We run warehouses where plastic totes stand on shelves along narrow aisles, and people still fetch them by hand.
We want a case-handling tote robot that drives to a shelf, takes totes, carries several at once and puts them back.

1. Volume is 500 robots a year, with a build cost below 18,000 euros each.
2. Totes are 600 x 400 x 280 mm, tapered, up to 30 kg. They stand lengthwise, directly on flat shelves and flush with the front edge, with 60 mm free at each side and behind.
3. It carries eight totes a trip, 180 kg in all.
4. It serves shelves on both sides, from 450 to 3,500 mm high, and gets from the lowest to the highest within 10 s.
5. Aisles are 1,100 mm wide. At crossings it turns within a circle of 1,800 mm. Beams hang at 4,800 mm.
6. Empty mass is at most 550 kg, because of our mezzanine floors.
7. It drives at 1.5 m/s or more. If power fails at full speed and full load, it stops within 2 m. The concrete has hollows up to 8 mm deep.
8. It works 6.5 hours on one charge at an average of 240 W, and recharges within 2 hours at our 48 V, 40 A docks. These have two sprung contacts, 70 mm apart, that rise to 40 mm above the floor.
9. It finds its way by 40 mm square codes on the floor.
10. It runs at 0 to 45 °C, dry but dusty, among people, to ISO 3691-4. People will step on its low parts to clear a jam, so allow for 100 kg.
11. The builder is a sheet-metal and machinery shop. Tooling for the whole robot may cost 80,000 euros, and four fitters must finish two robots a day.

## Design

**What the aisle and the totes demand**

From the middle of an 1,100 aisle, the far end of a shelved tote is 550 + 600 = 1,150 mm away. The machine must therefore reach further than it is wide. The tote stands flat, so nothing can go under it; only the 60 mm at each side and behind it is free. Eight totes on board, one above another, decide the height. At a pitch of 430 from 600 up, the top tray stands at 3,610, above the highest shelf.

**A fork that turns inside the aisle**

A fork that slides out to both sides without turning would need a second device to pass totes to the trays. I choose one fork that turns 90° each way: toward either shelf, or back toward the trays. Its axis lies 350 ahead of the base's middle. The housing is 730 long, and its furthest corner sweeps a radius of 457, so it turns within the 1,000 wide base.

A crossed-roller ring of 90 x 210 x 25 carries the fork and lets its cable through. Fork and tote have an estimated 5.5 kg m²; reaching 90°/s in 0.3 s takes 5.5 x 5.2 = 29 N m. The 200 W servo, with 25:1 and 5:1 behind it, is rated at 40.

**Two columns, with the trays behind**

One central column would stand where the tote has to pass. Two columns leave 760 between them, and the eight trays hang behind on crossbars. A 300 N tote lies 238 behind the mast's middle and twists its crossbar with 71 N m. Two M8 bolts at each end, 36 apart, take 71 / (2 x 0.036) = 990 N each.

The columns are extruded 6063, 130 deep. The same section in steel would add about 115 kg and break the mass limit. Extrusion also gives the rail's shoulder, three cells and a cable duct in one pass. Fork, arms and tote, about 65 kg at 550 ahead, lean the mast forward by an estimated 4 mm at the top.

**Three metres in ten seconds**

A 25 mm screw almost 4 m long whips at about 450 rpm, even with both ends clamped; with a 20 lead that is 0.15 m/s, half of what is needed. Two 30 wide toothed belts have no such limit, and one cross shaft keeps both sides level. A 1 kW servo drives through 10:1 and a 20/60 gear pair to 40-tooth pulleys: 3.2 x 10 x 0.9 x 3 / 0.051 gives about 1,650 N after gear losses. Carriage, fork and tote weigh about 900 N. The brake holds 4 x 30 / 0.051 = 2,350 N. Four blocks on size 20 rails guide the carriage, and the overhang of fork and tote loads each with 640 x 0.5 / (2 x 0.19), about 840 N.

**Holding a tote that stands flat**

Suction depends on a clean, smooth end, and these totes are dusty. Two arms pass the tote instead, fingers fold in behind it, and the arms drag it onto the fork. A push bar sends it out again.

A single sliding section no longer than the fork can't move 900 and stay guided. Each arm therefore has two moving sections of 450 stroke, and a flat belt makes the inner one move twice as far. The arms are 6061 plate on size 15 miniature rails, and reach 50 beyond the tote's side.

A ridge 6 high holds each stored tote in a hard stop. Dragging 30 kg over its 30° ramp takes 147 x tan(30° + 11°) + 0.2 x 147, about 160 N at a friction of 0.2. The 400 W drive gives the tips 300 N rated, at 1 m/s, of which the slip clutch described below will pass about 200.

**A snagged tote must not pull it over**

With 790 N on each driven wheel, the castors carry the rest of the weight. The far pair lifts at (480 x 9.81 – 2 x 790) x 0.335 = 1,050 N m. The safety controller limits the reach current by height to 800 N m, which is 200 N at 4 m. That still moves the heaviest tote. It is a drive setting, with no slip clutch behind it, so commissioning must prove it. A slip clutch must therefore go into the reach drive before release, set to about 200 N at the tips: above the 160 N of the ridge and below the 1,050 / 4 = 262 N that lifts the castors. At a friction of 0.3 the ridge takes 147 x tan(30° + 17°) + 0.3 x 147, about 200 N as well, so the pull of a full, dusty tote over it must be measured before the clutch is set. On the reach shaft, 200 N at the tips are 2 x 200 x 0.0286 = 11.5 N m; a clutch for that, and its room beside the gear, have still to be worked out.

**Wheels that keep their grip**

Four driven and steered wheels would more than double the drives and their share of the 18,000 euros. Two driven wheels at mid-length turn the robot on the spot, and four castors, 1,110 x 740 apart, keep it upright. Wheels fixed to the frame would hang free over a hollow, so each sits on a swing arm with 10 mm of travel each way. The spring gives 9.4 x 51 = 479 N, or 620 N at the tread by its lever; the drive unit's own weight brings this to about 790.

Each 750 W servo with 16:1 gives 35 N m, so 700 N for both. The brakes give 2 x 16 / 0.1 = 320 N each. Stronger ones would skid the tyre or tip a tall load.

**Made in a sheet-metal shop**

The frame is laser-cut S235, welded, then machined where the mast and pivots fit. Trays are folded S355. Injection moulds for metre-wide covers would use up the tooling money, so the covers are vacuum-formed ABS. That asks for 1.5 to 2° of draft and leaves slots and holes to a router. Wheel centres are sand-cast ductile iron with a moulded tread. Gears are 42CrMo4 with hardened teeth. Motors, reducers, rails, bearings, castors and most electronics are bought.

Steel ribs carry a person on the deck lid: 1,000 N in mid-span gives 145,000 / 1,228 = 118 MPa in a 25 x 25 x 2 box with rounded corners. Under each end cover lies a 5 mm aluminium plate on posts.

A side cover slides in from the side, and its sunk edge would catch on a plate beneath. There a 6 mm aluminium plate lies on top instead, on five posts that pass through the cover to the floor plate. Over the wheel the posts stand 230 apart: 1,000 N between them gives 57,500 / 600 = 96 MPa in 100 of the plate's width. It sags 2 mm, which leaves the cover 15 above the wheel at its highest. The corner beside the hood hangs 98 beyond the posts and takes 98,000 / 1,470 = 67 MPa. Before a side cover comes off, plate and posts come out, the posts' screws from below with the robot jacked up.

**Power and moving cables**

The battery holds 48 x 42 = 2,016 Wh, and the shift needs 6.5 x 240 = 1,560. It sits low behind the mast. The lift's cable hangs in a loop from 2,590, above mid-travel, so that about 2.5 m of cable serve 3.55 m of lift. Small energy chains feed the fingers. Stop buttons, safety edges and two laser scanners end at the safety controller, which stops the drives and opens the contactor.

**Building two a day**

Lift drive, electronics plate, mast head and fork are built on separate benches, so the four fitters work in parallel. The frame gets castors, wheels and electrics first, then the lift drive, columns, crossbars, carriage and fork. Most of the wiring, the covers and the trays follow. The lift's gearmotor unscrews from outside with its pinion. With the carriage propped, the lid off and the hood raised along the belts, it is changed without undoing belts or shaft.

**Check against the brief**

- Cost: not costed; the parts must be priced against the 18,000 before release. Formed covers, two driven wheels, bought drives and parts that serve both sides keep it down.
- Totes: the arms fit, as they need 50 of the 60 mm, and the fingers about 10 of the 60 behind. Parking within the 10 that remain at each side is to be tested.
- Eight totes, 180 kg: met by eight trays for 300 N each, if the trays are filled from the bottom.
- Shelves: met, 400 to 3,900 for 450 to 3,500. At 0.5 m/s the 3,050 mm take about 7 of the 10 s.
- Aisle: met. The base is 1,000 wide in 1,100, and the fingers reach 1,253 of the 1,150 needed.
- Turning circle 1,600 of 1,800 and height 4,330 under beams at 4,800: met.
- Mass: about 480 kg, to be weighed.
- Speed: met, 1.8 m/s against 1.5; 3,000 rpm through 16:1 would give 1.96.
- Stop without power: 0.5 x 660 x 1.8² / 640 = 1.7 m, which leaves the brakes less than 0.2 s to close; to be tested. With the load in the top trays, the front castors lift at an estimated 815 N against the brakes' 640.
- Hollows: met for driving, as the wheel keeps about 660 N in an 8 mm hollow. Full braking there can skid that tyre, as it needs a grip of 320 / 660 = 0.48; the grip on dusty concrete must be measured before release, and stronger springs fitted if it is less. A castor in a hollow can lean the mast by an estimated 45 mm at the top shelf, so picking there is to be tested. Along the aisle that is 8 / 1,110 x 3,500 = 25 mm, more than the 10 left beside the arms, so ahead of each reach the fork's camera aims by a code on the shelf edge, with the wheels correcting along the aisle and the lift in height. The code labels come with the robots; the buyer has yet to agree to them on the shelves.
- Running time: met with a new, warm battery, 1,560 of 2,016 Wh; what is left at 0 °C and with age must be worked out from the cells' data. Charging takes 42 / 40, just over an hour, plus the final taper, and longer if cold cells can't take 40 A; to be tested.
- Docks: met. The contacts lie 70 apart and 28 above the floor, 12 below the top of the dock's.
- Floor codes: met. The camera sees 120 x 80 mm, so a 40 code stays whole up to 20 off the line; the drift between codes is to be tested.
- Temperature and dust: to be tested.
- ISO 3691-4: missed until a slip clutch backs the drive setting that keeps a snagged tote from pulling the robot over; the rest is to be tested. The aisle leaves 50 beside the base, not the 500 that the standard wants for people, so their access and the speed there must be settled with the buyer.
- A person's weight: met by calculation for the lid's ribs and the plates on the side covers; to be tested on the lid's sheet between and beyond them, at the ends and over the battery, where the cover sinks 6 mm onto the strap; missed on the lift shaft's hood, where 1,000 N across 171 gives 42,750 / 75 = 570 MPa in 200 of its 1.5 mm DC01, which yields by 280, so it must get ribs; missed on the strips of side cover beside and behind each column, 20 and 29 wide. How to bear these between column, duct cover and skirt is to be worked out before release. Missed too on the end covers beside the lid and the battery: from the side cover to the bulkhead, 190 long, nothing lies under their 3 mm of ABS. Each of these four places must get a plate on posts before release, as at the ends.
- Tooling and labour: not costed; tools need quotes against the 80,000, and a trial build must show two fitter-days a robot.

The model does not yet have the slip clutch in the reach drive, ribs under the hood, a support for the strips of cover round the columns or the plates under the end covers beside the lid and the battery.

design.py (build123d, millimetres) builds the pieces and their assembly, and ends with product, the parts list, where each made piece names the folder of its shop programs. Its other words: bodies: what moves as one, the first standing still; joins: how the copies of a body hold; joints: a tree, each at 0 in the pose drawn; stops: copies that meet at the end of a range; couples: gears, screws, belts and cables; rolls: how it runs on the floor; springs: their two ends; order: each copy with the way it comes from, and how far; show: about six seconds of the product at work; along: threaded on before the wire is fixed; carries: the load of its use; yearly: how many are made in a year; spec: the ratings, loads, sizes and flows of such a product; turn: leaves its place by turning; drives: what moves each axis; tools: tool points with their payload; harnesses: wires and cables with their ends, holds and runs, cut to length; tolerances: datums, sizes and fits that matter, by piece. Part 1 of 6:

FILE: design.py
"""Warehouse case-handling tote robot: a wheeled base, a two-column mast with eight trays, and a lifting, turning, telescopic fork."""

import math
from collections import defaultdict
from contextlib import contextmanager
from functools import cache

from build123d import *


def grid(us, vs):
    return [(u, v) for u in us for v in vs]


def pair(half, middle=0):
    return (middle - half, middle + half)


def polar(radius, angle, centre=(0, 0)):
    return (centre[0] + radius * math.cos(math.radians(angle)), centre[1] + radius * math.sin(math.radians(angle)))


def bolt_circle(d, count, start=0, centre=(0, 0)):
    return [polar(d / 2, start + 360 * k / count, centre) for k in range(count)]


def shifted(points, du, dv=0):
    return [(u + du, v + dv) for u, v in points]


SIDES = {-1: "right", 1: "left"}  # looking toward the fork end
CENTRE = [(0, 0)]

# Metric screws
PITCH = {3: 0.5, 4: 0.7, 5: 0.8, 6: 1.0, 8: 1.25, 10: 1.5, 12: 1.75}
TAP_DRILL = {3: 2.5, 4: 3.3, 5: 4.2, 6: 5.0, 8: 6.8, 10: 8.5, 12: 10.2}
CLEAR = {3: 3.4, 4: 4.5, 5: 5.5, 6: 6.6, 8: 9, 10: 11, 12: 13.5}
CAP_HEAD = {3: (5.5, 2.5), 4: (7, 3), 5: (8.5, 4), 6: (10, 5), 8: (13, 6), 10: (16, 8), 12: (18, 10)}  # across, key
BUTTON_HEAD = {3: (5.7, 2), 4: (7.6, 2.5), 5: (9.5, 3), 6: (10.5, 4), 8: (14, 5)}
HEXAGON_HEAD = {6: (10, 4), 8: (13, 5.3)}  # across flats, high
LEAD_IN = 0.5
EDGE_BREAK = 0.5  # on the cut edges that a hand meets; drawn square
SLIP, DOWEL_PLAY, RING_PRESS, PIN_PRESS, BUSH_PRESS = 0.02, 0.1, 0.02, 0.03, 0.08  # fits, on the diameter
WASHERS = {3: (3.2, 7, 0.5), 5: (5.3, 10, 1), 6: (6.4, 12, 1.6), 12: (13, 30, 6)}  # bore, outside, thick
KEYS = {12: (4, 4, 2.5, 1.8), 14: (5, 5, 3, 2.3), 20: (6, 6, 3.5, 2.8), 25: (8, 7, 4, 3.3)}  # DIN 6885 by shaft: wide, high, in shaft, in hub
HTD_GROOVES = {5: (1.6, 2.1, 0.55), 8: (2.65, 3.6, 1)}  # ISO 13050 H5M and H8M by pitch: root radius, depth, tip radius
BUTTON_HOLE = 22.3  # IEC 60947-5-1

# Base skin
BASE_R, BASE_HALF, BASE_CORNER = 790, 492, 200  # the safety edges bring it to 1600 x 1000
CLEARANCE, BROW_Z, RIM_Z, WELL_Z = 30, 180, 230, 215
BROW_END, BROW_SIDE, DRAFT, WALL = 42, 16, 2, 3
WELL_R, WELL_HALF, WELL_CORNER, WELL_SLOPE, WELL_BLEND = 552, 330, 50, 35, 6
SEAM_X, SEAM = 300, 1
SLOT_Z, SLOT_X, SLOT_OFF, SLOT_END_D = (135, 165), 590, 10, 63  # the scanners look out through it
EDGE_Z, EDGE_X, EDGE_T = (72, 100), 480, 11
KICK_Z, KICK_X, KICK_Y, KICK_T = (32, 52), 520, 310, 5
GRIP_SLOT, GRIP_SLOTS = (56, 14), grid([362], pair(440))
LID_T, LID_REAR, LID_SLOT, LID_SLOTS = 2, -92, (160, 14), grid([70], pair(210))
LID_RIB, LID_RIB_HALF, LID_RIB_XS = (25, 2), 279, (-27, 167, 361)  # box section, so that the deck bears a person
CUP_W, CUP_H, CUP_T = 40, 21, 1.5  # a closed cup under each slot
GASKET_T = 1.5  # under the lid's rim, squeezed by a fifth
LID_Z = WELL_Z + 0.8 * GASKET_T
MOTOR_GAP_X, MOTOR_GAP_Y = -41, (-26, 293)  # where the lift drive stands out of the deck
PANEL, PANEL_AT, PANEL_T = (140, 60), (-572, -345), 2
PANEL_HOLES = grid((-40, 0, 40), [0])
RELEASE_HOLES, RELEASE_D = [(20, -19)], 12.3  # a capped inlet that frees the wheels of a dead robot
FRONT_STOP_AT = (548, 408)
HOOD_T, HOOD_HALF, HOOD_TOP, HOOD_REAR, HOOD_CREST, HOOD_FOOT = 1.5, 376, 292, -306, -135, -98

# Frame
FLOOR_T = 8
FLOOR_Z = CLEARANCE + FLOOR_T
FRAME_Z = WELL_Z - WALL
WEB_Y, WEB_T, BULKHEAD_X, BULKHEAD_T, BULKHEAD_HALF = 290, 10, 490, 5, 440
WEB_OUT, WEB_MID = WEB_Y + WEB_T, WEB_Y + WEB_T / 2
WEB_PORT, WEB_PORT_SIZE, BULKHEAD_PORTS, BULKHEAD_PORT = (340, 147), (150, 66), grid((-85, 0, 85), [110]), (100, 60)
CROSS_X, CROSS_T = -310, 6
LANE_Y, LANE_D, CROSS_PORT_Z, BULKHEAD_PORT_Z = 267, 30, 135, 162  # the cables pass beside the battery
OUTER_Y, MAST_PLATE_T, LUG_T, GUSSET_T = 368, 12, 10, 8
MAST_PLATE_HALF, SHELF_Z, SHELF_T = 74, 190, 10
LID_WEB_XS, COVER_WEB_X, HOOD_SCREW_XS = (0, 240), 380, (-262, -160)
FLANGE_SCREWS = grid([518], pair(120))
TAB_T, TAB_Z, TAB_XS, TAB_ANGLE = 5, 62, (-380, -282, 282, 380), 14
CASTOR_X, CASTOR_Y, CASTOR_H, CASTOR_D, CASTOR_TRAIL = 555, 370, 128, 100, 35  # as far out as they swivel inside the skirt
CASTOR_HOLES = grid(pair(52.5), pair(40))
BRIDGE_T, BRIDGE_HALF, BRIDGE_W, BRIDGE_ANGLE, WING_NOTCH_Y = 10, 96, 110, 20, 350
TREAD_X, TREAD_R, TREAD_HALF, TREAD_T, TREAD_Z, TREAD_SINK = 584, 744, 305, 5, RIM_Z - WALL, 11.6  # a plate under each end cover's top bears a person
TREAD_POSTS, TREAD_POST_D = grid([672], pair(58)) + grid([610], pair(255)), 20  # they stand behind the scanner's fan
SIDE_TREAD_T, SIDE_POSTS = 6, grid((118, 245), (374, 450)) + [(-112, 458)]  # a plate on top of each side cover, whose sunk edge would catch on one beneath
HORN_Y, SHACKLE_HOLES, SHACKLE_D = 335, grid(pair(405), [197]), 25  # the bulkhead's horns bear the cover's corners, and take the lifting slings
JACK_PADS, JACK_PAD, TOW_X, TOW_SLOT = grid(pair(675), pair(315)), (60, 4), 745, (60, 24)  # a toe jack and a flat tow hook reach them under the skirt

# Wheel drives
TRACK, WHEEL_D, WHEEL_W, RIM_D, WHEEL_WEB = 800, 200, 60, 185, 8
FLUTE_D, FLUTE_L, FLUTE_COUNT = 8, 16, 12  # the tread fills blind flutes at both edges of the rim, which key it round and across
AXLE_Z, WHEEL_OUT = WHEEL_D / 2, (TRACK + WHEEL_W) / 2
PIVOT_X, PIVOT_Z, PIVOT_D, PIVOT_END_D, SWING = 320, 75, 25, 16, 1.8  # a long arm on a low pivot: braking shifts little load on or off the wheel
SWING_Y, SWING_T, SWING_R, BOSS_D, BOSS_L, BUSH_D = 334, 20, 60, 45, 64, 28
SPRING_X, SPRING_D, SPRING_WIRE, SPRING_L, SPRING_FREE, SPRING_COILS, SEAT_T = -95, 48, 5, 125, 176, 8.5, 5  # 790 N at the tread; the castors keep two thirds of the weight
CAP_Z, CAP_T, CAP_PITCH, CAP_ANGLE = SHELF_Z + SHELF_T, 5, 63, 135
TAIL_Z = CAP_Z - SPRING_L - SEAT_T
DROOP_X, BUFFER_D, BUFFER_H = 90, 25, 20
WHEEL_BEARING, AXLE_SOCKET = (35, 72, 17), (-72, -30)
HUB_PILOT, HUB_FLANGE_T, HUB_SEAT = 80, 10, 60  # from the swing arm's outer face
HUB_HOLES, WHEEL_HOLES, WHEEL_PILOT, WHEEL_PAD = bolt_circle(100, 4, 45), bolt_circle(70, 6), 45, 94

# Mast
MAST_X, COLUMN_D, COLUMN_Y, COLUMN_BOX, COLUMN_W, COLUMN_TOP = -200, 130, 380, 40, 68, 4283
COLUMN_WALL, COLUMN_END, COLUMN_RIB, LIP_T, DUCT_T = 5, 10, 30, 8, 2
COLUMN_FRONT, DUCT_Y = MAST_X + COLUMN_D / 2, COLUMN_Y + COLUMN_W
LIP_XS = pair((COLUMN_D - LIP_T) / 2)
FOOT_BAR, FOOT_BAR_X, FOOT_Z, FOOT_PITCH = 20, 44, 120, 62  # steel bars inside the column spread the bolts' force
FOOT_BOLTS = grid(pair(FOOT_BAR_X), (FOOT_Z, *pair(FOOT_PITCH, FOOT_Z)))
FOOT_DOWELS = [(way * FOOT_BAR_X, FOOT_Z + way * FOOT_PITCH / 2) for way in (-1, 1)]
BOLT_SLEEVE = (8.4, 15, 20)  # under the head of each crossbar bolt
BAND_Z, BAND_H, BAND_T = 2592, 84, 4
DUCT_LOW, DUCT_HIGH, DUCT_MID, DUCT_PORT_Z, DUCT_PORT = 234, 4240, COLUMN_Y + 54, 205, 20
BAND_SCREWS = grid(LIP_XS, pair(32, BAND_Z))
LOW_DUCT_SCREWS, HIGH_DUCT_SCREWS = grid(LIP_XS, range(280, 2500, 720)), grid(LIP_XS, (3400, 4160))
JUNCTION_X, JUNCTION_D, LOOP_X, LOOP_Y = 36, 22, -143, -467
JUNCTION_SCREWS = grid([16], pair(8))
STOP_AT, GUARD_T = (10, 1240), 3
TROUGH, TROUGH_X, TROUGH_Z = (35, 2), 48, (250, 2490)  # the loop's fixed leg lies in a channel, which stands further out than the stop button and its guard
TROUGH_SCREWS = [hole for hole in LOW_DUCT_SCREWS if hole[0] > TROUGH_X]
BEAM_W, BEAM_T, BEAM_H, BEAM_RIB = 138, 8, 42, 48
BEAM_SCREWS = grid(pair((COLUMN_D - COLUMN_END) / 2), (COLUMN_Y + 6, COLUMN_Y + 36))
TOP_L, TOP_W, TOP_Z, TOP_NOTCH_Z, TOP_NOTCH_HALF, TOP_NOTCH_R = 212, 930, (4178, 4328), 4222, 82, 5
TOP_SCREWS = grid(pair(BEAM_RIB), pair(300))
LAMP_Y, LAMP, LAMP_SCREWS = 434, (80, 22), grid(pair(30), [-20])
AERIAL_AT, LIMIT_ZS = (DUCT_MID, 4198), (330, 4120)  # the limit sensors mark the slow zones before the buffers
RAIL_Y, RAIL_Z, RAIL_L, RAIL_PITCH, RAIL_H, BLOCK_H = 400, 282, 3880, 60, 17.5, 30  # size 20 profile rail
RAIL_HOLES = range(20, RAIL_L, RAIL_PITCH)
RAIL_HOLE_ZONE = 0.65  # what a full-length drill jig holds; an M5 screw has 1.0 of play in the rail's 6 hole
RAIL_W, RAIL_SEAT, BLOCK_HOLES = 20, 9, grid(pair(16), pair(18))
RAIL_SINK = 2  # the rail lies in a groove, against its inner shoulder
RAIL_X = COLUMN_FRONT - RAIL_SINK
END_STOP, END_STOP_SCREWS, END_STOP_BUFFER = (50, 40, 8), grid(pair(6), [-16]), 36

# Trays and totes
TRAY_Z, TRAY_PITCH, TRAY_COUNT, TRAY_SLOPE = 600, 430, 8, 1
TRAY_LEVELS = [TRAY_Z + k * TRAY_PITCH for k in range(TRAY_COUNT)]
TRAY_X, TRAY_HALF, TRAY_T, TRAY_SIDE, TRAY_LIP = (-518, 80), 208, 2, 38, 20  # from the mast's middle
SILL_X, SILL_H, RAMP = 56, 6, 30  # a ridge across the tray's mouth holds the tote in a hard stop, and the arms drag it over
SILL_CREST = SILL_X + SILL_H / math.tan(math.radians(RAMP))
CROSSBAR_W, CROSSBAR_H, CROSSBAR_PORT = 60, 30, 18
TRAY_SCREWS = grid((4, CROSSBAR_PORT), pair(TRAY_HALF - 12))
TOTE, TOTE_FOOT, TOTE_X = (600, 400, 280), (546, 346), -238
TOP_TOTE_X, TOP_TOTE_TILT = -204, 0.57

# Lift
DECK_Z, DECK_LOW, DECK_HIGH = TRAY_LEVELS[-1] + 5, 395, 3950  # on the buffers; it picks from 400 to 3900
SHAFT_Z, SHAFT_D, SHAFT_BODY, IDLER_Z = 190, 25, 30, 4190
BELT_Y, BELT_W, BELT_T = 340, 30, 2.2  # HTD 8M, its two ends in the clamp; drawn closed and without teeth
PULLEY_TEETH, PULLEY_PITCH, PULLEY_D, PULLEY_W = 40, 8, 100.5, 34
FLANGE_T, FLANGE_HOLES = 1.5, bolt_circle(78, 3, 60)
GEAR_MODULE, PINION_TEETH, GEAR_TEETH, BACKLASH = 2.5, 20, 60, 0.1
GEAR_FACE, PINION_HUB, PINION_FACE = (5, 27), 14, 24
PINION_AT = (96, 28)  # from the lift shaft
PINION_ANGLE = math.degrees(math.atan2(PINION_AT[1], PINION_AT[0]))
SHAFT_BEARING, IDLER_BEARING = (25, 52, 15), (25, 62, 17)
CASE_T, CASE_WALL, CASE_LID_T, CASE_R, POCKET_R = 50, 20, 18, (97, 60), (80, 43)
CASE_Y = WEB_Y - CASE_LID_T - CASE_T
CASE_BOLTS, CASE_SCREWS, CASE_DOWELS = [(-62, 62), (-62, -62), (62, -62), (45, 78)], [(0, 88), (0, -88)], [(-88, 0), (92, -30)]
CASE_BORE, CASE_DOWEL_DEPTH = 46, 14
LIFT_PILOT, LIFT_FLANGE, LIFT_MOTOR_HOLES = 80, (120, 10), bolt_circle(100, 4, 15)  # IEC 60072 FF100: screwed on from outside, and the pinion comes out through the pilot bore
SHAFT_SEAT, CASE_SEAT, CASE_END_PLAY = SHAFT_D + RING_PRESS / 2, SHAFT_BEARING[1] + SLIP, 0.3  # the turning inner rings are tight (m5), the standing outer rings slide (H7)
HUB_D, HUB_SCREW_Y, SPACER_L = 39, 310, 4.8
HUB_Y = CASE_Y + CASE_T + SHAFT_BEARING[2] + SPACER_L
FLANGE_UNIT_YS, FLANGE_UNIT_FLOAT, FLANGE_UNIT_HOLES, FLANGE_UNIT_SCREW = (253, 287), 3, grid(pair(49.5), [0]), 29
YOKE, YOKE_L, YOKE_TOP, YOKE_SCREWS, IDLER_SHOULDER = (70, 140, 8), 70, 75, grid(pair(22), [0]), 32
WASHER_T = 4

# Carriage: heights from the fork's deck
TURN_X, TURN_RANGE = 350, 92
CHEEK_X, CHEEK_T, CHEEK_Y, CHEEK_Z, BLOCK_ZS = RAIL_X + BLOCK_H, 10, (306, 427), (-104, 195), (-35, 155)
CARRIER_X, CARRIER_Z, CARRIER_T, CARRIER_TUBE, SIDE_T, RIB_Y, RIB_T = CHEEK_X + CHEEK_T, -66, 8, (80, 30, 3), 6, 124, 8
RIB_PORT_X, RIB_PORT = 136, (32, 13)
CLAMP_Z, CLAMP, CLAMP_HOLES, JAW_T = 60, (64, 128), grid(pair(23), (-45, 0, 45)), 12
TURN_BEARING, TURN_BEARING_Z = (90, 210, 25), -63  # RU148 crossed-roller ring
INNER_RING_HOLES, OUTER_RING_HOLES = bolt_circle(113, 12, 15), bolt_circle(187, 12, 15)
CARRIER_BORE, SPOT_FACE_D, SPOT_FACE_DEPTH, RING_DOWELS = TURN_BEARING[0] + 0.4, 138, 1, bolt_circle(187, 2, 90)
SEAT_BORE, SEAT_SPIGOT, SEAT_H, FORK_PORT = 78, 6, TURN_BEARING_Z - CARRIER_Z + SPOT_FACE_DEPTH, 130
RING_TEETH, RING_PITCH, RING_D, RING_H, RING_FLANGE = 150, 5, 237.6, 28, 6
TURN_MOTOR_AT, TURN_PLATE_Z, TURN_PLATE_T, TURN_POSTS = (-55, -336), -34, 6, grid(pair(26), pair(40))
TURN_PULLEY_D, TURN_BELT_Z, SMALL_BELT_W, SMALL_BELT_T = 46.6, -50, 15, 1.7  # HTD 5M; drawn like the lift belts
SMALL_MOTOR_HOLES, SMALL_PILOT, SMALL_PULLEY_W = bolt_circle(52, 4, 45), 40, 20
DOG_R, DOG_ANGLE, DOG_D, DOG_H = 150, 35, 20, 22
TURN_STOPS = [polar(DOG_R, DOG_ANGLE + s * (TURN_RANGE + 2 * math.degrees(math.asin(DOG_D / 2 / DOG_R))), (TURN_X, 0)) for s in SIDES]
TURN_SENSOR_AT, FLAT_SENSOR_HOLES = (TURN_X, 150), grid(pair(8.5), [18])
TURN_DRIVE_AT, TURN_DRIVE_HOLES = (-56, 150), grid(pair(20), pair(25))

# Fork: from the turn axis at deck height, arms drawn in
MOUTH, NOSE, NOSE_R, NOSE_CORNER = -355, 375, 540, 26
FORK_Z, FORK_HALF, FORK_STEP_Z, FORK_STEP, FORK_DRAFT, FORK_EDGE = (-32, 195), 288, (80, 112), 10, 1.5, 8
OPENING_X, OPENING_HALF = 283, 250
FORK_PLATE_T, TONGUE = 8, -425
FORK_PLATE_Z = FORK_Z[0] + FORK_PLATE_T
PAN_T, PAN_HALF, PAN_END, PAN_SIDE, STRIP_T, STRIP_Y = 2, 208, 249, 72, 4, 120
STRIP_X, STRIP_XS, STRIP_SINK, STRIP_HALF, STRIP_RAMP = (MOUTH - 30, PAN_END - 4), (-330, -70, 190), 9.4, 20, 3.5
INNER_Y, INNER_T, MIDDLE_T, OUTER_T, GUIDE_H = 210, 6, 8, 8, 16  # size 15 miniature rail
MIDDLE_Y = INNER_Y + INNER_T + GUIDE_H
SIDE_Y = MIDDLE_Y + MIDDLE_T + GUIDE_H
ARM_BELT_Y = MIDDLE_Y + MIDDLE_T / 2
INNER_X, INNER_Z, MIDDLE_X, MIDDLE_Z = (-352, 290), (82, 190), (-346, 275), (84, 174)
TIP_RAMP = 5  # each tip's bevel draws in a tote that stands aside
STROKE, REACH = 450, 358
GUIDE_Z, GUIDE_X, GUIDE_L, GUIDE_PITCH, GUIDE_SEAT = 143, -35, 616, 40, 5.5
GUIDE_HOLES = range(18 - GUIDE_L // 2, GUIDE_L // 2 - 10, GUIDE_PITCH)
OUTER_BLOCK_XS, INNER_BLOCK_XS, GUIDE_BLOCK_HOLES = (-321, -215), (143, 250), grid(pair(10), pair(12.5))
SIDE_FOOT_XS, SIDE_DOWEL_XS, SIDE_TOP_XS = (-335, -140, 60, 245), (-305, 275), (-335, -45, 245)
REACH_SHAFT, REACH_SHAFT_D, REACH_IDLER_X, REACH_PULLEY_D, REACH_BEARING = (276, 40), 12, -319, 56.2, (12, 24, 6)
REACH_TEETH, REACH_MODULE, REACH_GEAR_Y, REACH_HUB, REACH_FACE = 40, 1, 92, 10, 18
REACH_MOTOR_X, REACH_MOTOR_Y, REACH_PLATE_T = REACH_SHAFT[0] + REACH_TEETH * REACH_MODULE, 80, 10
REACH_PLATE_SCREWS, REACH_SEAT, ECCENTRIC = grid((-45, 19), [REACH_PLATE_T / 2]), REACH_BEARING[1] - RING_PRESS / 2, 2
REACH_PLATE_DOWELS = grid((-33, 7), [REACH_PLATE_T / 2])
REACH_CLAMP_X, REACH_CLAMP_SCREWS, REACH_JAW_SCREWS, REACH_JAW_T = 195, grid(pair(38), [0]), grid(pair(16), pair(11.5)), 5
REACH_CLAMP, REACH_JAW_L = (88, 33), 65
SHEAVE_XS, SHEAVE_D, FLAT_BELT_Z, FLAT_BELT = (-333, 262), 22, 181, (10, 1)
ANCHOR_XS, ANCHOR_Z, ANCHOR_L = {"outer": (-295, -245), "inner": (215,)}, 173, 40  # the outer anchors take the doubling belt's ends; the second slides to tension it
ANCHOR_SCREWS, ANCHOR_SPAN, ANCHOR_JAW_T, ANCHOR_TRAVEL = grid(pair(10), [0]), (-13, 15), 4, 6
ANCHOR_LOCKS, DRAW_SCREW_AT = grid(pair(14), [10]), (-7, 4)  # a screw through the first anchor draws the second toward it; two more lock it to the wall
INNER_STOPS = grid(pair((STROKE + ANCHOR_L + CAP_HEAD[6][0]) / 2, ANCHOR_XS["inner"][0] - STROKE / 2), [167])  # screw heads on the middle section stop the inner anchor
ARM_STOP_Z, ARM_DOG_X, ARM_STOP_D, ARM_STOP_H = 105, 235, 20, 12
ARM_STOPS = grid((ARM_DOG_X + ARM_STOP_D, ARM_DOG_X - STROKE - ARM_STOP_D), [ARM_STOP_Z])
PUSH_X, PUSH_T, PUSH_Z, PUSH_SCREWS = 267, 3, (92, 182), grid([283], (104, 172))  # 620 from the fingers
FINGER_Y, FINGER_Z, FINGER_L, FINGER_T, FINGER_SHAFT_D = 229, 103, 88, 8, 8
KNUCKLE, KNUCKLE_SCREWS, SERVO_SCREWS = (32, 26, 40), grid([14], pair(13)), grid([0], pair(15.5))
NOSE_WALL_X, NOSE_STEP, NOSE_WALL_T, NOSE_WALL_HALF = 285, (251, 78), 2, 203
NOSE_WALL_SCREWS = grid([235], (-100, 0, 100))
CAMERA_X, FORK_LAMP_AT, FORK_LAMP_ANGLE, DECK_UNIT_HOLES = -398, (-385, 70), 15, grid([0], pair(21))
NOSE_PORT_Y, KNUCKLE_SEAT, KNUCKLE_BORE, FINGER_PIN = 125, 18, 18, -5.2

# Electrics
BATTERY, BATTERY_X, STRAP_T, ISOLATOR_Y, ISOLATOR_D = (168, 480, 165), -400, 3, 90, 56
STRAP_SCREWS, BATTERY_PAD, BATTERY_PAD_Z = grid(pair(30, BATTERY_X), pair(264)), (400, 25, 6), 182
PLATE_X, PLATE_HALF, PLATE_T, POST_H = (70, 480), 280, 4, 10
PLATE_Z = FLOOR_Z + POST_H + PLATE_T
TRAY_POSTS = grid((182, 465), pair(266))
BOARD_T, BOARD_POST = 1.6, 10
POWER_BOARD, POWER_BOARD_AT, POWER_BOARD_HOLES = (100, 210), (250, 17), grid(pair(45), (-100, 0, 100))
FORK_BOARD, FORK_BOARD_AT, FORK_BOARD_HOLES = (130, 80), (20, 138), grid(pair(60), pair(35))
# The boards' connectors: reference, and where pin 1 lies
POWER_OUTLETS = dict(zip(("mast", "right", "lift", "left", "chopper"), range(-59, 60, 26)))  # each one's row
POWER_PORTS = {"minus": ("J1", (-36, 72)), "plus": ("J2", (-22, 93)), "to contactor": ("J3", (0, 93)), "from contactor": ("J4", (26, 70)),
               "24 V": ("J5", (-10, -79)), "12 V": ("J6", (10, -91)), "precharge": ("J7", (35, 15)), **{name: (f"J{k}", (-34, y)) for k, (name, y) in enumerate(POWER_OUTLETS.items(), 8)}}
POWER_FUSES = {**{name: (-8, y) for name, y in POWER_OUTLETS.items()}, "24 V": (28, -77), "12 V": (28, -90)}  # each holder's peg
# Amps of each branch with its drive at rated torque and speed, and its fuse
BRANCHES = {"mast": (10, 15), "right": (17, 30), "lift": (22, 30), "left": (17, 30), "chopper": (2, 30), "24 V": (3.3, 5), "12 V": (1.3, 5)}
FORK_PORTS = {"feed": ("J1", (39, -29)), "left finger": ("J2", (46, -14)), "right finger": ("J3", (-54, -14)), "camera": ("J4", (46, 2)), "left lamp": ("J5", (48, 16)),
              "right lamp": ("J6", (-52, 2)), "reach home": ("J7", (40, 31)), "tote": ("J8", (-46, 31)), "drive": ("J9", (-49, -32))}
# Boxed units: size, and where each stands; two ears along Y take their screws
PLATE_UNITS = {"Servo drive": ((90, 140, 36), grid([122], (-180, 0, 180))), "Contactor": ((56, 50, 60), [(262, 225)]), "Braking chopper": ((40, 110, 36), [(200, 192)]),
               "Converter 24 V": ((70, 60, 32), [(240, -200)]), "Fuse block": ((44, 40, 22), [(312, -170)]), "Converter 12 V": ((56, 60, 28), [(420, -205)]),
               "Computer": ((120, 130, 48), [(405, -65)]), "Safety controller": ((120, 180, 40), [(405, 135)])}
FLOOR_UNITS = {"Floor camera": ((60, 60, 46), CENTRE), "Inertial unit": ((36, 36, 20), [(-130, -70)])}
CAMERA_Z, CAMERA_WINDOW, CAMERA_FOOT = 105, (pair(45), pair(32)), grid([-68], pair(28))  # the floor camera's lens is 100 above the codes, and sees 120 x 80 of the floor
UNITS, EAR_T = PLATE_UNITS | FLOOR_UNITS, 4
UNIT_ZS = dict.fromkeys(PLATE_UNITS, PLATE_Z) | {"Floor camera": CAMERA_Z, "Inertial unit": FLOOR_Z}
SCANNER_X, SCANNER_Z, SCANNER_HOLES, SCANNER_FOOT, BRACKET_T = 694, 108, grid(pair(32), [0]), grid([-32], pair(28)), 3
SCANNER_SOCKETS = {"signals": (11, "M12 8"), "data": (-11, "M12 4")}
CHARGE_X, CHARGE_T, LIMITER_D, CHARGE_SCREWS = -575, 12, 8, grid(pair(35), pair(76))
CONTACT, CONTACT_Y, CONTACT_SCREWS = (80, 40, 10), 35, grid((-28, 0), [0])
CONTACT_POST_X, CONTACT_POST, CONE_WASHER = 25, (CLEAR[6], 16, CHARGE_T + 2), (6.4, 14, 1.5)  # the cable lug lies on a copper post
CHARGE_HOLES = CHARGE_SCREWS + [hole for y in pair(CONTACT_Y) for hole in shifted(CONTACT_SCREWS, 0, y)]
REACH_DRIVE_AT, REACH_DRIVE_HALF, REACH_DRIVE_HOLES = (-115, 148), 31, grid(pair(38), pair(25))
REACH_SENSOR_AT, TOTE_SENSOR_AT, SENSOR_GAP = (125, 165), (-130, 14), 2
SENSOR_NOSE = NOSE_WALL_X - PUSH_X - PUSH_T - SENSOR_GAP
MAST_UNIT_HOLES = grid([0], pair(15))
PLUGS = {"XT60": (15.5, 8.2), "MR60": (19, 8), "MR30": (11.7, 5.5), "Mini-Fit 2x2": (9.6, 9.6), "Micro-Fit 2x2": (6.9, 6.9), "Micro-Fit 2x3": (9.9, 6.9), "Micro-Fit 2x4": (12.9, 6.9), "RJ45": (13.5, 13), "SMA": (8, 8),
         "pluggable 3.81 4": (16, 11), "pluggable 3.81 6": (23.6, 11), "pluggable 3.81 8": (31.3, 11), "SB50": (39.6, 19.6), "SB175": (54, 25)}
SOCKET_H = 8
SAFETY_ROWS = {  # the controller's three rows of terminals, by their poles; none is an RJ45 socket
    -40: {"supply": 4, "right stop": 4, "right lamp": 4, "mast": 4, "right drive": 6, "coil": 6, "drives": None},
    0: {"rear scanner": 8, "rear edge": 4, "panel": 4, "lift drive": 6, "left drive": 6, "left stop": 4},
    40: {"computer": None, "front scanner": 8, "front edge": 4, "front stop": 4, "low limit": 4, "high limit": 4, "left lamp": 4},
}
SOCKETS = {  # on each unit's top: x, y and the plug that it takes
    "Servo drive": {"supply": (30, 0, "XT60"), "motor": (-28, 16, "MR60"), "feedback": (-28, -16, "Micro-Fit 2x4"), "safety": (6, 22, "Micro-Fit 2x3"), "in": (12, 52, "RJ45"), "out": (12, -52, "RJ45"),
                    "release": (30, -26, "Micro-Fit 2x2")},
    "Converter 24 V": {"in": (-18, 14, "Mini-Fit 2x2"), "out": (16, 14, "Mini-Fit 2x2")},
    "Fuse block": {"in": (-11, -8, "Mini-Fit 2x2"), "controller": (4, 12, "Micro-Fit 2x2"), "mast": (13, -10, "Micro-Fit 2x2")},
    "Converter 12 V": {"in": (-14, 0, "Mini-Fit 2x2"), "out": (14, 0, "Micro-Fit 2x2")},
    "Computer": {"supply": (36, -48, "Micro-Fit 2x2"), "safety": (38, 44, "RJ45"), "front scanner": (38, 10, "RJ45"), "rear scanner": (-40, 46, "RJ45"), "camera": (-40, 16, "RJ45"),
                 "imu": (-40, -14, "Micro-Fit 2x2"), "battery": (-40, -40, "Micro-Fit 2x2"), "right": (0, -48, "SMA"), "left": (0, 48, "SMA")},
    "Safety controller": {name: (x, y, f"pluggable 3.81 {poles}" if poles else "RJ45") for x, row in SAFETY_ROWS.items() for (name, poles), y in zip(row.items(), range(-78, 79, 26))},
    "Contactor": {"coil": (0, 17, "Micro-Fit 2x2")},
    "Braking chopper": {"supply": (0, -20, "XT60")},
    "Floor camera": {},  # its socket is in its front
    "Inertial unit": {"data": (0, 0, "Micro-Fit 2x2")},
}
CONTACTOR_STUDS = grid(pair(15), [-8])
CAMERA_SOCKETS = {"data": (0, 34, "RJ45")}
BATTERY_SOCKETS, BATTERY_DATA, M12_L = {-1: (0, 80, "SB50"), 1: (0, 80, "SB175")}, (-170, 80), 10  # charge in its rear, supply in its front
BUTTON_DEPTH, BUTTON_SOCKET, BARREL_L, GLAND_L, SERVO_L, DECK_UNIT_H, REACH_DRIVE_H = 24, 19, 20, 16, 70, 16, 22
TURN_DRIVE_HALF, TURN_DRIVE_GLANDS = 36, {"loop": (24, 34, 20), "fork": (-12, 10, 16)}
TURN_DRIVE_SOCKETS = {"motor": (0, -7, "Micro-Fit 2x2"), "feedback": (0, 5, "Micro-Fit 2x4")}  # in its back
REACH_DRIVE_SOCKETS = {"motor": (35, 15, "MR30"), "feedback": (13, 15, "Micro-Fit 2x4"), "bus": (-10, 15, "Micro-Fit 2x3"), "supply": (-30, 15, "Mini-Fit 2x2")}  # in its underside
TIE_MOUNT, SADDLE_EYE, SADDLE_T, PLUG_HOLE, GROMMET_T = (16, 10, 5), 13, 2, 13.5, 2
CHAIN, CHAIN_WALL, CHAIN_BACK, CHAIN_STRAIGHT, CHAIN_LEAD = (8.4, 14), 1.2, 1.5, 530, 165
CHAIN_Y, CHAIN_XS = INNER_Y + INNER_T / 2, (-310, 150)  # fixed end on the fork, moving end on the inner section
CHAIN_SCREW_XS, CHAIN_END_SCREWS = (-296, -289), grid((166, 178), [89])
TIES = {  # saddles for cable ties, by the piece that carries them: place, and the heading of the screw eye
    "Floor plate": {"battery": ((-130, 62), 0), "camera": ((-10, 60), 180), "data": ((-190, -150), 20), "imu": ((-10, -58), 180), "scanner": ((560, 20), -10), "edge": ((570, 85), 0), "rear": ((-590, -170), 90)},
    "Frame web": {"w1": ((60, 177), 180), "w2": ((-60, 177), 0), "w3": ((-260, 125), 180), "w4": ((-405, 150), 180), "trunk": ((200, 185), 0)},
    "Bulkhead": {"stop": ((150, 180), 0)},
    "Spring shelf": {"shelf": ((20, 354), 180)},
    "Electronics plate": {"p1": ((122, 90), 0), "p2": ((308, -70), 90), "p3": ((308, 0), 90), "p4": ((122, -90), 0), "p5": ((205, -100), 0), "p6": ((290, -102), 180)},
    "Column": {f"z{z}": ((-40, z), 90) for z in (290, *range(450, 4100, 330))},
    "Carriage side": {"side": ((-66, 10), -90), "corner": ((-24, -95), 180)},
    "Carriage plate": {"c1": ((3, -330), 90), "c2": ((90, -170), 45), "c3": ((TURN_X - 100, 0), 180), "c4": ((295, 70), 55)},
    "Fork plate": {"f1": ((115, 0), 0), "f2": ((270, 150), 0), "f3": ((356, 40), -90), "f4": ((325, -95), -90),
                   **{f"{side} {name}": ((x, s * y), heading) for s, side in SIDES.items()
                      for name, x, y, heading in (("nose", 270, 182, 0), ("middle", 90, 170, 0), ("deck", -80, 146, 0), ("mouth", -315, 60, 180), ("fixed", CHAIN_XS[0], CHAIN_Y, 180))}},
    "Inner section": {"root": ((55, FINGER_Z - 5), 180), "arm": ((-120, FINGER_Z - 5), 180)},
}
REAR_TIES = ("w1", "w2", "w3", "w4")  # on the inner face of the right web


def saddle_holes(host):
    return [polar(SADDLE_EYE, heading, at) for at, heading in TIES[host].values()]


def unit_holes(name, spots=None):
    (length, width, _), places = UNITS[name]
    return [hole for x, y in spots or places for hole in grid(pair(length / 2 - 10, x) if length > 80 else [x], pair(width / 2 + 7, y))]


# ---------------------------------------------------------------- sketches and features

UNIT = {"x": Vector(1, 0, 0), "y": Vector(0, 1, 0), "z": Vector(0, 0, 1)}
PLANES = {"x": Plane.YZ, "y": Plane.XZ, "z": Plane.XY}
CUT, KEEP = Mode.SUBTRACT, Mode.INTERSECT


def tan(angle):
    return math.tan(math.radians(angle))


def outline(*corners):
    """A polygon; a corner's third number is its radius."""
    turn = sum(a[0] * b[1] - b[0] * a[1] for a, b in zip(corners, corners[1:] + corners[:1]))
    with BuildSketch() as s:
        Polygon(*[c[:2] for c in corners[:: 1 if turn > 0 else -1]], align=None)
        for c in corners:
            if len(c) > 2 and c[2]:
                fillet(s.vertices().sort_by_distance((c[0], c[1], 0))[0], c[2])
    return s.sketch


def both_sides(*corners):
    """A polygon that is symmetric about its first axis, from one half."""
    return outline(*corners, *[(c[0], -c[1], *c[2:]) for c in corners[::-1]])


def rect(us, vs, radius=0):
    return outline((us[0], vs[0], radius), (us[1], vs[0], radius), (us[1], vs[1], radius), (us[0], vs[1], radius))


def discs(points, d):
    with BuildSketch() as s, Locations(*points):
        Circle(d / 2)
    return s.sketch


def slots(points, length, width, angle=0):
    with BuildSketch() as s, Locations(*points):
        SlotOverall(length, width, rotation=angle)
    return s.sketch


def hexagon(across_flats):
    with BuildSketch() as s:
        RegularPolygon(across_flats / 2, 6, major_radius=False)
    return s.sketch


def wrapped(a, ra, b, rb):
    """Two circles and the tangents between them."""
    along = math.degrees(math.atan2(b[1] - a[1], b[0] - a[0]))
    off = math.degrees(math.acos((ra - rb) / math.dist(a, b)))
    with BuildSketch() as s:
        with BuildLine():
            first = ThreePointArc(*[polar(ra, along + t, a) for t in (off, 180, -off)])
            second = ThreePointArc(*[polar(rb, along + t, b) for t in (-off, 0, off)])
            Line(first @ 1, second @ 0)
            Line(second @ 1, first @ 0)
        make_face()
    return s.sketch


def folded(path, t, radius):
    """The section of a bent sheet: one face follows the path, and the metal lies to its left."""
    ways = [(Vector(b) - Vector(a)).normalized() for a, b in zip(path, path[1:])]
    near, far = [], []
    for point, before, after in zip(path, ways[:1] + ways, ways + ways[-1:]):
        turn = before.cross(after).Z
        left = Vector(-before.Y - after.Y, before.X + after.X) * (t / (1 + before.dot(after)))
        radii = (0, 0) if abs(turn) < 1e-9 else (radius + t, radius) if turn > 0 else (radius, radius + t)
        near.append((*point, radii[0]))
        far.append((point[0] + left.X, point[1] + left.Y, radii[1]))
    return outline(*near, *far[::-1])


def belt_groove(d, teeth, pitch):
    """One pitch of a toothed pulley as arcs of three points: round tip, root, round tip and land."""
    root, deep, tip = HTD_GROOVES[pitch]
    centre, reach = Vector(d / 2 - deep + root, 0), d / 2 - tip
    mouth = math.degrees(math.acos((centre.X**2 + reach**2 - (root + tip) ** 2) / (2 * centre.X * reach)))
    crown, rim = Vector(polar(reach, mouth)), Vector(polar(d / 2, mouth))
    flank = centre + (crown - centre).normalized() * root
    rising = [flank, crown + ((flank + rim) / 2 - crown).normalized() * tip, rim]
    falling = [Vector(p.X, -p.Y) for p in rising[::-1]]
    return [falling, [falling[-1], Vector(d / 2 - deep, 0), flank], rising, [rim, Vector(polar(d / 2, 180 / teeth)), Vector(polar(d / 2, 360 / teeth - mouth))]]


def belt_wheel(d, teeth, pitch):
    return Face(Wire([Edge.make_three_point_arc(*[p.rotate(Axis.Z, 360 * (k + 0.5) / teeth) for p in arc]) for k in range(teeth) for arc in belt_groove(d, teeth, pitch)]))


def ramp(end, face, depth):
    """What a lead-in takes off the end of a plate: it starts at a depth under one face, and runs out on that face."""
    return outline((end, face - depth), (end + abs(depth) / tan(RAMP), face), (end, face))


def toothed(module, teeth):
    """An involute wheel of 20 degrees, with a tooth on its first axis."""
    pitch, angle = module * teeth / 2, math.radians(20)
    base, root, tip = pitch * math.cos(angle), pitch - 1.25 * module, pitch + module
    involute = lambda a: math.tan(a) - a
    thick = module * math.pi / 2 - BACKLASH
    half = lambda r: math.degrees(thick / 2 / pitch + involute(angle) - involute(math.acos(min(base / r, 1))))
    radii = [root + (tip - root) * k / 5 for k in range(6)]
    flanks = [[polar(r, 360 * k / teeth + way * half(r)) for r in radii[::-way]] for k in range(teeth) for way in (-1, 1)]
    edges = []
    for k, (flank, following) in enumerate(zip(flanks, flanks[1:] + flanks[:1])):
        edges.append(Edge.make_spline([Vector(p) for p in flank]))
        edges.append(Edge.make_three_point_arc(flank[-1], polar(root if k % 2 else tip, 180 * k / teeth), following[0]))
    return Face(Wire(edges))


def slab(axis, sketch, start, end, mode=Mode.ADD):
    """Extrudes a sketch along an axis, from one coordinate to another."""
    extrude(Pos(UNIT[axis] * start) * (PLANES[axis] * sketch), abs(end - start), dir=UNIT[axis] * math.copysign(1, end - start), mode=mode)


def block(xs, ys, zs, radius=0, mode=Mode.ADD):
    slab("z", rect(xs, ys, radius), *zs, mode)


def rounds(axis, points, d, start, end):
    slab(axis, discs(points, d), start, end)


def holes(axis, points, d, start, end):
    slab(axis, discs(points, d), start, end, CUT)


def blind_threads(axis, points, size, mouth, depth):
    """Tapped holes, drilled three pitches deeper than their thread."""
    holes(axis, points, size, mouth, mouth + depth)
    holes(axis, points, TAP_DRILL[size], mouth, mouth + depth + math.copysign(3 * PITCH[size], depth))


def dowel_holes(points, d, mouth, depth):
    """Reamed from below; they end in the drill's point."""
    holes("z", points, d, mouth, mouth + depth)
    with Locations(*[(*point, mouth + depth + 0.15 * d) for point in points]):
        Cone(d / 2, d / 20, 0.3 * d, mode=CUT)


def chamfered(*corners):
    """(diameter, z) corners as a half section; a third number chamfers the corner."""
    spots, points = [Vector(c[0] / 2, c[1]) for c in corners], []
    for k, corner in enumerate(corners):
        neighbours = (spots[k - 1], spots[(k + 1) % len(spots)])
        points += [spots[k] + (n - spots[k]).normalized() * corner[2] for n in neighbours] if len(corner) > 2 else [spots[k]]
    return points


def turned(*corners, mode=Mode.ADD):
    revolve(Plane.XZ * outline(*[(p.X, p.Y) for p in chamfered(*corners)]), Axis.Z, mode=mode)


def hub_keyway(bore, start, end):
    wide, _, _, deep = KEYS[bore]
    block((0, bore / 2 + deep), pair(wide / 2), (start, end), mode=CUT)


def key_seats(shaft, zs, length):
    wide, _, deep, _ = KEYS[shaft]
    slab("x", slots(grid([0], zs), length, wide, 90), shaft / 2 - deep, shaft, CUT)


def on(axis, points, at, way=1, spin=0):
    """Places on a face square to an axis, their Z pointing along it or against it."""
    across = UNIT["y" if axis == "x" else "x"]
    return [Plane(PLANES[axis].from_local_coords(p) + UNIT[axis] * at, across, UNIT[axis] * way).location * Rot(0, 0, spin) for p in points]


def within(frame, places):
    return [frame * place for place in places]


# ---------------------------------------------------------------- covers of the base


def plan(radius, half, corner):
    """The base from above: its turning circle between two straight sides."""
    with BuildSketch() as s:
        Circle(radius)
        Rectangle(2 * half, 3 * radius, mode=KEEP)
        fillet(s.vertices(), corner)
    return s.sketch.face().rotate(Axis.Z, 90)


def skin_level(z, end=0, side=0):
    """The skin's outline at a height, set in at the ends and the sides."""
    lean = (z - CLEARANCE) * tan(DRAFT)
    return Pos(0, 0, z) * plan(BASE_R - lean - end, BASE_HALF - lean - side, BASE_CORNER - lean - (end + side) / 2)


def base_body(inset):
    """The base's outer shape, or with an inset the room inside it: drafted skirt, rounded brow, sunk deck."""
    rise = RIM_Z - BROW_Z

    def set_in(run, a):
        normal = Vector(math.cos(a) / run, math.sin(a) / rise).normalized()
        return run * (1 - math.cos(a)) + inset * (1 - normal.Y * math.sin(a)) / normal.X

    brow = [(BROW_Z + (rise - inset) * math.sin(a), set_in(BROW_END, a), set_in(BROW_SIDE, a)) for a in map(math.radians, (0, 20, 40, 60, 80))]
    top, wider = RIM_Z - inset, inset * tan(45 - WELL_SLOPE / 2)
    with BuildPart() as p:
        loft([skin_level(CLEARANCE - inset, inset, inset), skin_level(*brow[0])], ruled=True)
        loft([skin_level(*level) for level in brow[:-1]] + [skin_level(top, *brow[-1][1:])])
        extrude(Pos(0, 0, RIM_Z) * plan(*[size + wider + (RIM_Z - WELL_Z + inset) * tan(WELL_SLOPE) for size in (WELL_R, WELL_HALF, WELL_CORNER)]),
                RIM_Z - WELL_Z + inset, dir=(0, 0, -1), taper=WELL_SLOPE, mode=CUT)
        rim, deck = (p.faces().filter_by(Plane.XY).filter_by_position(Axis.Z, z - 0.1, z + 0.1)[0] for z in (top, WELL_Z - inset))
        fillet(rim.inner_wires()[0].edges(), WELL_BLEND - inset)
        fillet(p.faces().filter_by(Plane.XY).sort_by_distance(deck.center())[0].edges(), WELL_BLEND - WALL + inset)
    return p.part


@cache
def base_shell():
    return base_body(0) - base_body(WALL)


def skirt_spot(foot, z):
    """A place on the skirt above one of its foot points, Z pointing out of it."""
    return foot * Pos((CLEARANCE - z) * tan(DRAFT), 0, z) * Rot(0, 90 - DRAFT, 0) * Rot(0, 0, 90)


SKIRT_FEET = [Pos(x, side * BASE_HALF) * Rot(0, 0, 90 * side) for side in SIDES for x in TAB_XS] + [Rot(0, 0, end + a) * Pos(BASE_R, 0) for end in (0, 180) for a in pair(TAB_ANGLE)]
SKIRT_SPOTS = [skirt_spot(foot, TAB_Z) for foot in SKIRT_FEET]
EDGE_LEAD_SPOTS = [skirt_spot(Rot(0, 0, end + 6) * Pos(BASE_R, 0), sum(EDGE_Z) / 2) for end in (0, 180)]


def cut_from_shell(xs, ys):
    add(base_shell())
    block(xs, ys, (0, 2 * RIM_Z), mode=KEEP)
    for spots, d in ((SKIRT_SPOTS, CLEAR[6]), (EDGE_LEAD_SPOTS, PLUG_HOLE)):
        with Locations(*spots):
            Cylinder(d / 2, 4 * WALL, mode=CUT)
    holes("z", grid((*LID_WEB_XS, *pair(COVER_WEB_X)), pair(WEB_MID)), CLEAR[6], FRAME_Z - 1, RIM_Z)


def slit_plan(end):
    """The line, outside the skin, on which the round ends of the scanner slit have their centres."""
    with BuildSketch() as s:
        add(plan(BASE_R + SLOT_OFF, BASE_HALF + SLOT_OFF, BASE_CORNER + SLOT_OFF))
        add(rect((end * SLOT_X, end * 2 * BASE_R), pair(BASE_R)), mode=KEEP)
    return s.sketch


def end_cover(end):
    cut_from_shell((end * (SEAM_X + SEAM), end * 2 * BASE_R), pair(BASE_R))
    block((end * SLOT_X, end * 2 * BASE_R), pair(BASE_R), SLOT_Z, mode=CUT)
    holes("z", [(v.X, v.Y) for v in slit_plan(end).edges().filter_by(GeomType.LINE)[0].vertices()], SLOT_END_D, *SLOT_Z)
    holes("z", [(end * x, y) for x, y in FLANGE_SCREWS], CLEAR[6], FRAME_Z - 1, RIM_Z)


def service_opening():
    return rect((SEAM_X - 40, BULKHEAD_X - 40), pair(WEB_Y - 8), 20)  # way to the electrics, under the lid


@cache
def make_front_cover():
    with BuildPart() as p:
        end_cover(1)
        slab("z", service_opening(), FRAME_Z - 1, RIM_Z, CUT)
        slab("z", slots(GRIP_SLOTS, *GRIP_SLOT), WELL_Z, RIM_Z + 1, CUT)
        holes("z", [FRONT_STOP_AT], BUTTON_HOLE, WELL_Z, RIM_Z + 1)
    return p.part


@cache
def make_rear_cover():
    with BuildPart() as p:
        end_cover(-1)
        holes("z", shifted(PANEL_HOLES, *PANEL_AT), BUTTON_HOLE, WELL_Z, RIM_Z + 1)
        holes("z", shifted(RELEASE_HOLES, *PANEL_AT), RELEASE_D, WELL_Z, RIM_Z + 1)
        holes("z", [(BATTERY_X, ISOLATOR_Y)], ISOLATOR_D, FRAME_Z - 1, RIM_Z)  # a hand reaches the battery's isolator
    return p.part


def mast_notch(side):
    """What a side cover leaves free round the column, the lift pulley and the gear case."""
    rear, front = pair(COLUMN_D / 2 + 5, MAST_X)
    corners = [(-SEAM_X - 20, WEB_Y - 30), (MOTOR_GAP_X, WEB_Y - 30), (MOTOR_GAP_X, WEB_OUT + 5, 5), (HOOD_FOOT - 8, WEB_OUT + 5), (HOOD_FOOT - 8, HOOD_HALF - 6, 5), (front, HOOD_HALF - 6),
               (front, DUCT_Y + 3, 5), (rear, DUCT_Y + 3, 5), (rear, HOOD_HALF - 6), (-SEAM_X - 20, HOOD_HALF - 6)]
    return outline(*[(c[0], side * c[1], *c[2:]) for c in corners])


def side_cover(side):
    with BuildPart() as p:
        cut_from_shell(pair(SEAM_X - SEAM), (side * (WEB_Y - 8), side * BASE_R))
        slab("z", mast_notch(side), FRAME_Z - 1, RIM_Z + 1, CUT)
        holes("z", [(x, side * y) for x, y in SIDE_POSTS], TREAD_POST_D + 2, FRAME_Z - 1, RIM_Z + 1)
    return p.part


@cache
def make_right_side_cover():
    return side_cover(-1)


@cache
def make_left_side_cover():
    return side_cover(1)


LID_SCREWS = grid((*LID_WEB_XS, COVER_WEB_X), pair(WEB_MID)) + FLANGE_SCREWS


@cache
def make_deck_lid():
    with BuildPart() as p:
        extrude(plan(WELL_R - 4, WELL_HALF - 4, WELL_CORNER - 4), LID_T)
        slab("z", outline((-BASE_R, -BASE_R), (LID_REAR, -BASE_R), (LID_REAR, MOTOR_GAP_Y[0]), (MOTOR_GAP_X, MOTOR_GAP_Y[0], 6), (MOTOR_GAP_X, BASE_R), (-BASE_R, BASE_R)), 0, LID_T, CUT)
        slab("z", slots(LID_SLOTS, *LID_SLOT), 0, LID_T, CUT)
        holes("z", LID_SCREWS, CLEAR[6], 0, LID_T)
    return p.part

@cache
def make_lid_rib():
    side, wall = LID_RIB
    with BuildPart() as p:
        with BuildSketch(Plane.XZ):
            RectangleRounded(side, side, 1.5 * wall)
            RectangleRounded(side - 2 * wall, side - 2 * wall, 0.5 * wall, mode=CUT)
        extrude(amount=LID_RIB_HALF, both=True)
    return p.part


@cache
def make_slot_cup():
    """Welded tight to the lid and to the two ribs that close its ends."""
    with BuildPart() as p:
        slab("x", folded([(-CUP_W / 2, 0), (-CUP_W / 2, -CUP_H), (CUP_W / 2, -CUP_H), (CUP_W / 2, 0)], CUP_T, 2), *pair((LID_RIB_XS[1] - LID_RIB_XS[0] - LID_RIB[0]) / 2))
    return p.part


@cache
def make_lid_gasket():
    with BuildPart() as p:
        extrude(plan(WELL_R - 5, WELL_HALF - 5, WELL_CORNER - 5), GASKET_T)
        split(bisect_by=Plane.YZ.offset(MOTOR_GAP_X))
        block((-BASE_R, BULKHEAD_X - 38), pair(WEB_Y - 7), (0, GASKET_T), 20, CUT)
        holes("z", LID_SCREWS, CLEAR[6], 0, GASKET_T)
    return p.part


@cache
def make_shaft_hood():
    low = WELL_Z + LID_T + 2
    with BuildPart() as p:
        slab("y", folded([(HOOD_FOOT, low), (HOOD_CREST, HOOD_TOP), (HOOD_REAR, HOOD_TOP), (HOOD_REAR, low)], HOOD_T, 3), -HOOD_HALF, HOOD_HALF)
        slope = Plane((HOOD_FOOT, 0, low), x_dir=(HOOD_CREST - HOOD_FOOT, 0, HOOD_TOP - low), z_dir=(HOOD_TOP - low, 0, HOOD_FOOT - HOOD_CREST))
        for side in SIDES:
            ends = (side * (WELL_HALF - 2), side * BASE_HALF)  # both skirts step up over the side covers
            extrude(slope * rect((-5, 16), ends), 2 * HOOD_T, both=True, mode=CUT)
            block(pair(5, HOOD_REAR), ends, (0, RIM_Z + 2), mode=CUT)
            for x in pair(PULLEY_D / 2 - 4, MAST_X):
                block(pair(10, x), pair(BELT_W / 2 + 5, side * BELT_Y), (HOOD_TOP - 5, HOOD_TOP), 2, CUT)
        block((HOOD_CREST - 14, 0), MOTOR_GAP_Y, (0, HOOD_TOP), mode=CUT)
        holes("z", grid(HOOD_SCREW_XS, pair(WEB_MID)), CLEAR[6], HOOD_TOP - 5, HOOD_TOP)
    return p.part


@cache
def make_control_panel():
    with BuildPart() as p:
        with BuildSketch():
            SlotOverall(*PANEL)
        extrude(amount=PANEL_T)
        holes("z", PANEL_HOLES, BUTTON_HOLE, 0, PANEL_T)
        holes("z", RELEASE_HOLES, RELEASE_D, 0, PANEL_T)
    return p.part


# ---------------------------------------------------------------- welded frame


@cache
def make_floor_plate():
    with BuildPart() as p:
        extrude(plan(BASE_R - 5, BASE_HALF - 5, BASE_CORNER - 5), FLOOR_T)
        for s in SIDES:
            arm, wheel, out = s * (WEB_OUT + 6), s * (OUTER_Y - 4), s * BASE_HALF
            slab("z", outline((-121, arm, 5), (60, arm, 5), (60, wheel), (100, wheel, 5), (100, out), (-100, out), (-100, wheel), (-121, wheel, 5)), 0, FLOOR_T, CUT)
        holes("z", grid(pair(CASTOR_X), pair(CASTOR_Y)), 182, 0, FLOOR_T)
        block(*CAMERA_WINDOW, (0, FLOOR_T), 8, CUT)
        block(pair(46, CHARGE_X), pair(62), (0, FLOOR_T), 5, CUT)
        slab("z", slots(grid(pair(TOW_X), [0]), *TOW_SLOT, 90), 0, FLOOR_T, CUT)
        holes("z", [(end * x, y) for end in (-1, 1) for x, y in TREAD_POSTS], CLEAR[5], 0, FLOOR_T)
        holes("z", [(x, s * y) for s in SIDES for x, y in SIDE_POSTS], CLEAR[5], 0, FLOOR_T)
        holes("z", STRAP_SCREWS + TRAY_POSTS + shifted(CHARGE_SCREWS, CHARGE_X), 6, 0, FLOOR_T)
        holes("z", grid([DROOP_X], pair(SWING_Y)), CLEAR[6], 0, FLOOR_T)
        holes("z", [(end * (SCANNER_X + x), y) for end in (-1, 1) for x, y in SCANNER_FOOT] + CAMERA_FOOT, 5, 0, FLOOR_T)
        holes("z", unit_holes("Inertial unit"), 4, 0, FLOOR_T)
        holes("z", saddle_holes("Floor plate"), 4, 0, FLOOR_T)
    return p.part


@cache
def make_frame_web():
    hump, (rear, front) = HOOD_TOP - HOOD_T, pair(22, MAST_X)
    with BuildPart() as p:
        slab("y", outline((-BULKHEAD_X, FLOOR_Z), (-54, FLOOR_Z), (-54, 162, 10), (54, 162, 10), (54, FLOOR_Z), (BULKHEAD_X, FLOOR_Z), (BULKHEAD_X, FRAME_Z), (-110, FRAME_Z), (-110, 232), (-146, hump),
                          (front, hump), (front, SHAFT_Z - 24, 20), (rear, SHAFT_Z - 24, 20), (rear, hump), (-290, hump, 10), (-290, FRAME_Z), (-BULKHEAD_X, FRAME_Z)), *pair(WEB_T / 2))
        slab("y", slots([WEB_PORT], *WEB_PORT_SIZE), -WEB_T, WEB_T, CUT)
        holes("y", [(PIVOT_X, PIVOT_Z)], PIVOT_END_D, -WEB_T, WEB_T)
        holes("y", shifted(CASE_BOLTS, MAST_X, SHAFT_Z), 8, -WEB_T, WEB_T)
        holes("y", shifted(FLANGE_UNIT_HOLES, MAST_X, SHAFT_Z), 12, -WEB_T, WEB_T)
        blind_threads("z", grid((*LID_WEB_XS, *pair(COVER_WEB_X)), [0]), 5, FRAME_Z, -11)
        blind_threads("z", grid(HOOD_SCREW_XS, [0]), 5, hump, -12)
        holes("y", saddle_holes("Frame web"), 4, -WEB_T, WEB_T)
    return p.part


@cache
def make_bulkhead():
    with BuildPart() as p:
        slab("y", folded([(BULKHEAD_X + 42, FRAME_Z), (BULKHEAD_X, FRAME_Z), (BULKHEAD_X, FLOOR_Z)], BULKHEAD_T, 6), *pair(BULKHEAD_HALF))
        slab("x", slots(BULKHEAD_PORTS, *BULKHEAD_PORT, 90), BULKHEAD_X, BULKHEAD_X + BULKHEAD_T, CUT)
        holes("x", grid(pair(LANE_Y), [BULKHEAD_PORT_Z]), LANE_D, BULKHEAD_X, BULKHEAD_X + BULKHEAD_T)
        holes("z", FLANGE_SCREWS, 5, FRAME_Z - BULKHEAD_T, FRAME_Z)
        holes("x", saddle_holes("Bulkhead"), 4, BULKHEAD_X, BULKHEAD_X + BULKHEAD_T)
        holes("x", grid(pair(WING_NOTCH_Y), [CASTOR_H + BRIDGE_T]), 16, BULKHEAD_X, BULKHEAD_X + BULKHEAD_T)  # over a castor's screw
        for s in SIDES:  # each wing lies on a castor bridge
            for zs in ((FLOOR_Z, CASTOR_H + BRIDGE_T), (SHELF_Z, FRAME_Z)):
                block((BULKHEAD_X, BASE_R), (s * WEB_OUT, s * BULKHEAD_HALF), zs, mode=CUT)
            slab("x", outline((s * HORN_Y, SHELF_Z), (s * BULKHEAD_HALF, SHELF_Z), (s * BULKHEAD_HALF, TREAD_Z, 8), (s * HORN_Y, TREAD_Z, 8)), BULKHEAD_X, BULKHEAD_X + BULKHEAD_T)
        holes("x", SHACKLE_HOLES, SHACKLE_D, BULKHEAD_X, BULKHEAD_X + BULKHEAD_T)
    return p.part


@cache
def make_jack_pad():
    with BuildPart() as p:
        rounds("z", CENTRE, JACK_PAD[0], 0, JACK_PAD[1])
    return p.part


def tread_outline():
    with BuildSketch() as s:
        Circle(TREAD_R)
        add(rect(pair(TREAD_HALF), (-BASE_R, -TREAD_X)), mode=KEEP)
        fillet(s.vertices(), 10)
    return s.sketch.face().rotate(Axis.Z, 90)


@cache
def make_tread_plate():
    with BuildPart() as p:
        slab("z", tread_outline(), -TREAD_T, 0)
        with Locations(*TREAD_POSTS):
            CounterSinkHole(CLEAR[5] / 2, TREAD_SINK / 2, counter_sink_angle=90)
    return p.part


@cache
def tapped_post(length):
    with BuildPart() as p:
        rounds("z", CENTRE, TREAD_POST_D, 0, length)
        blind_threads("z", CENTRE, 5, 0, 13)
        blind_threads("z", CENTRE, 5, length, -13)
    return p.part


@cache
def make_tread_post():
    return tapped_post(TREAD_Z - TREAD_T - FLOOR_Z)


@cache
def make_side_post():
    return tapped_post(RIM_Z - FLOOR_Z)
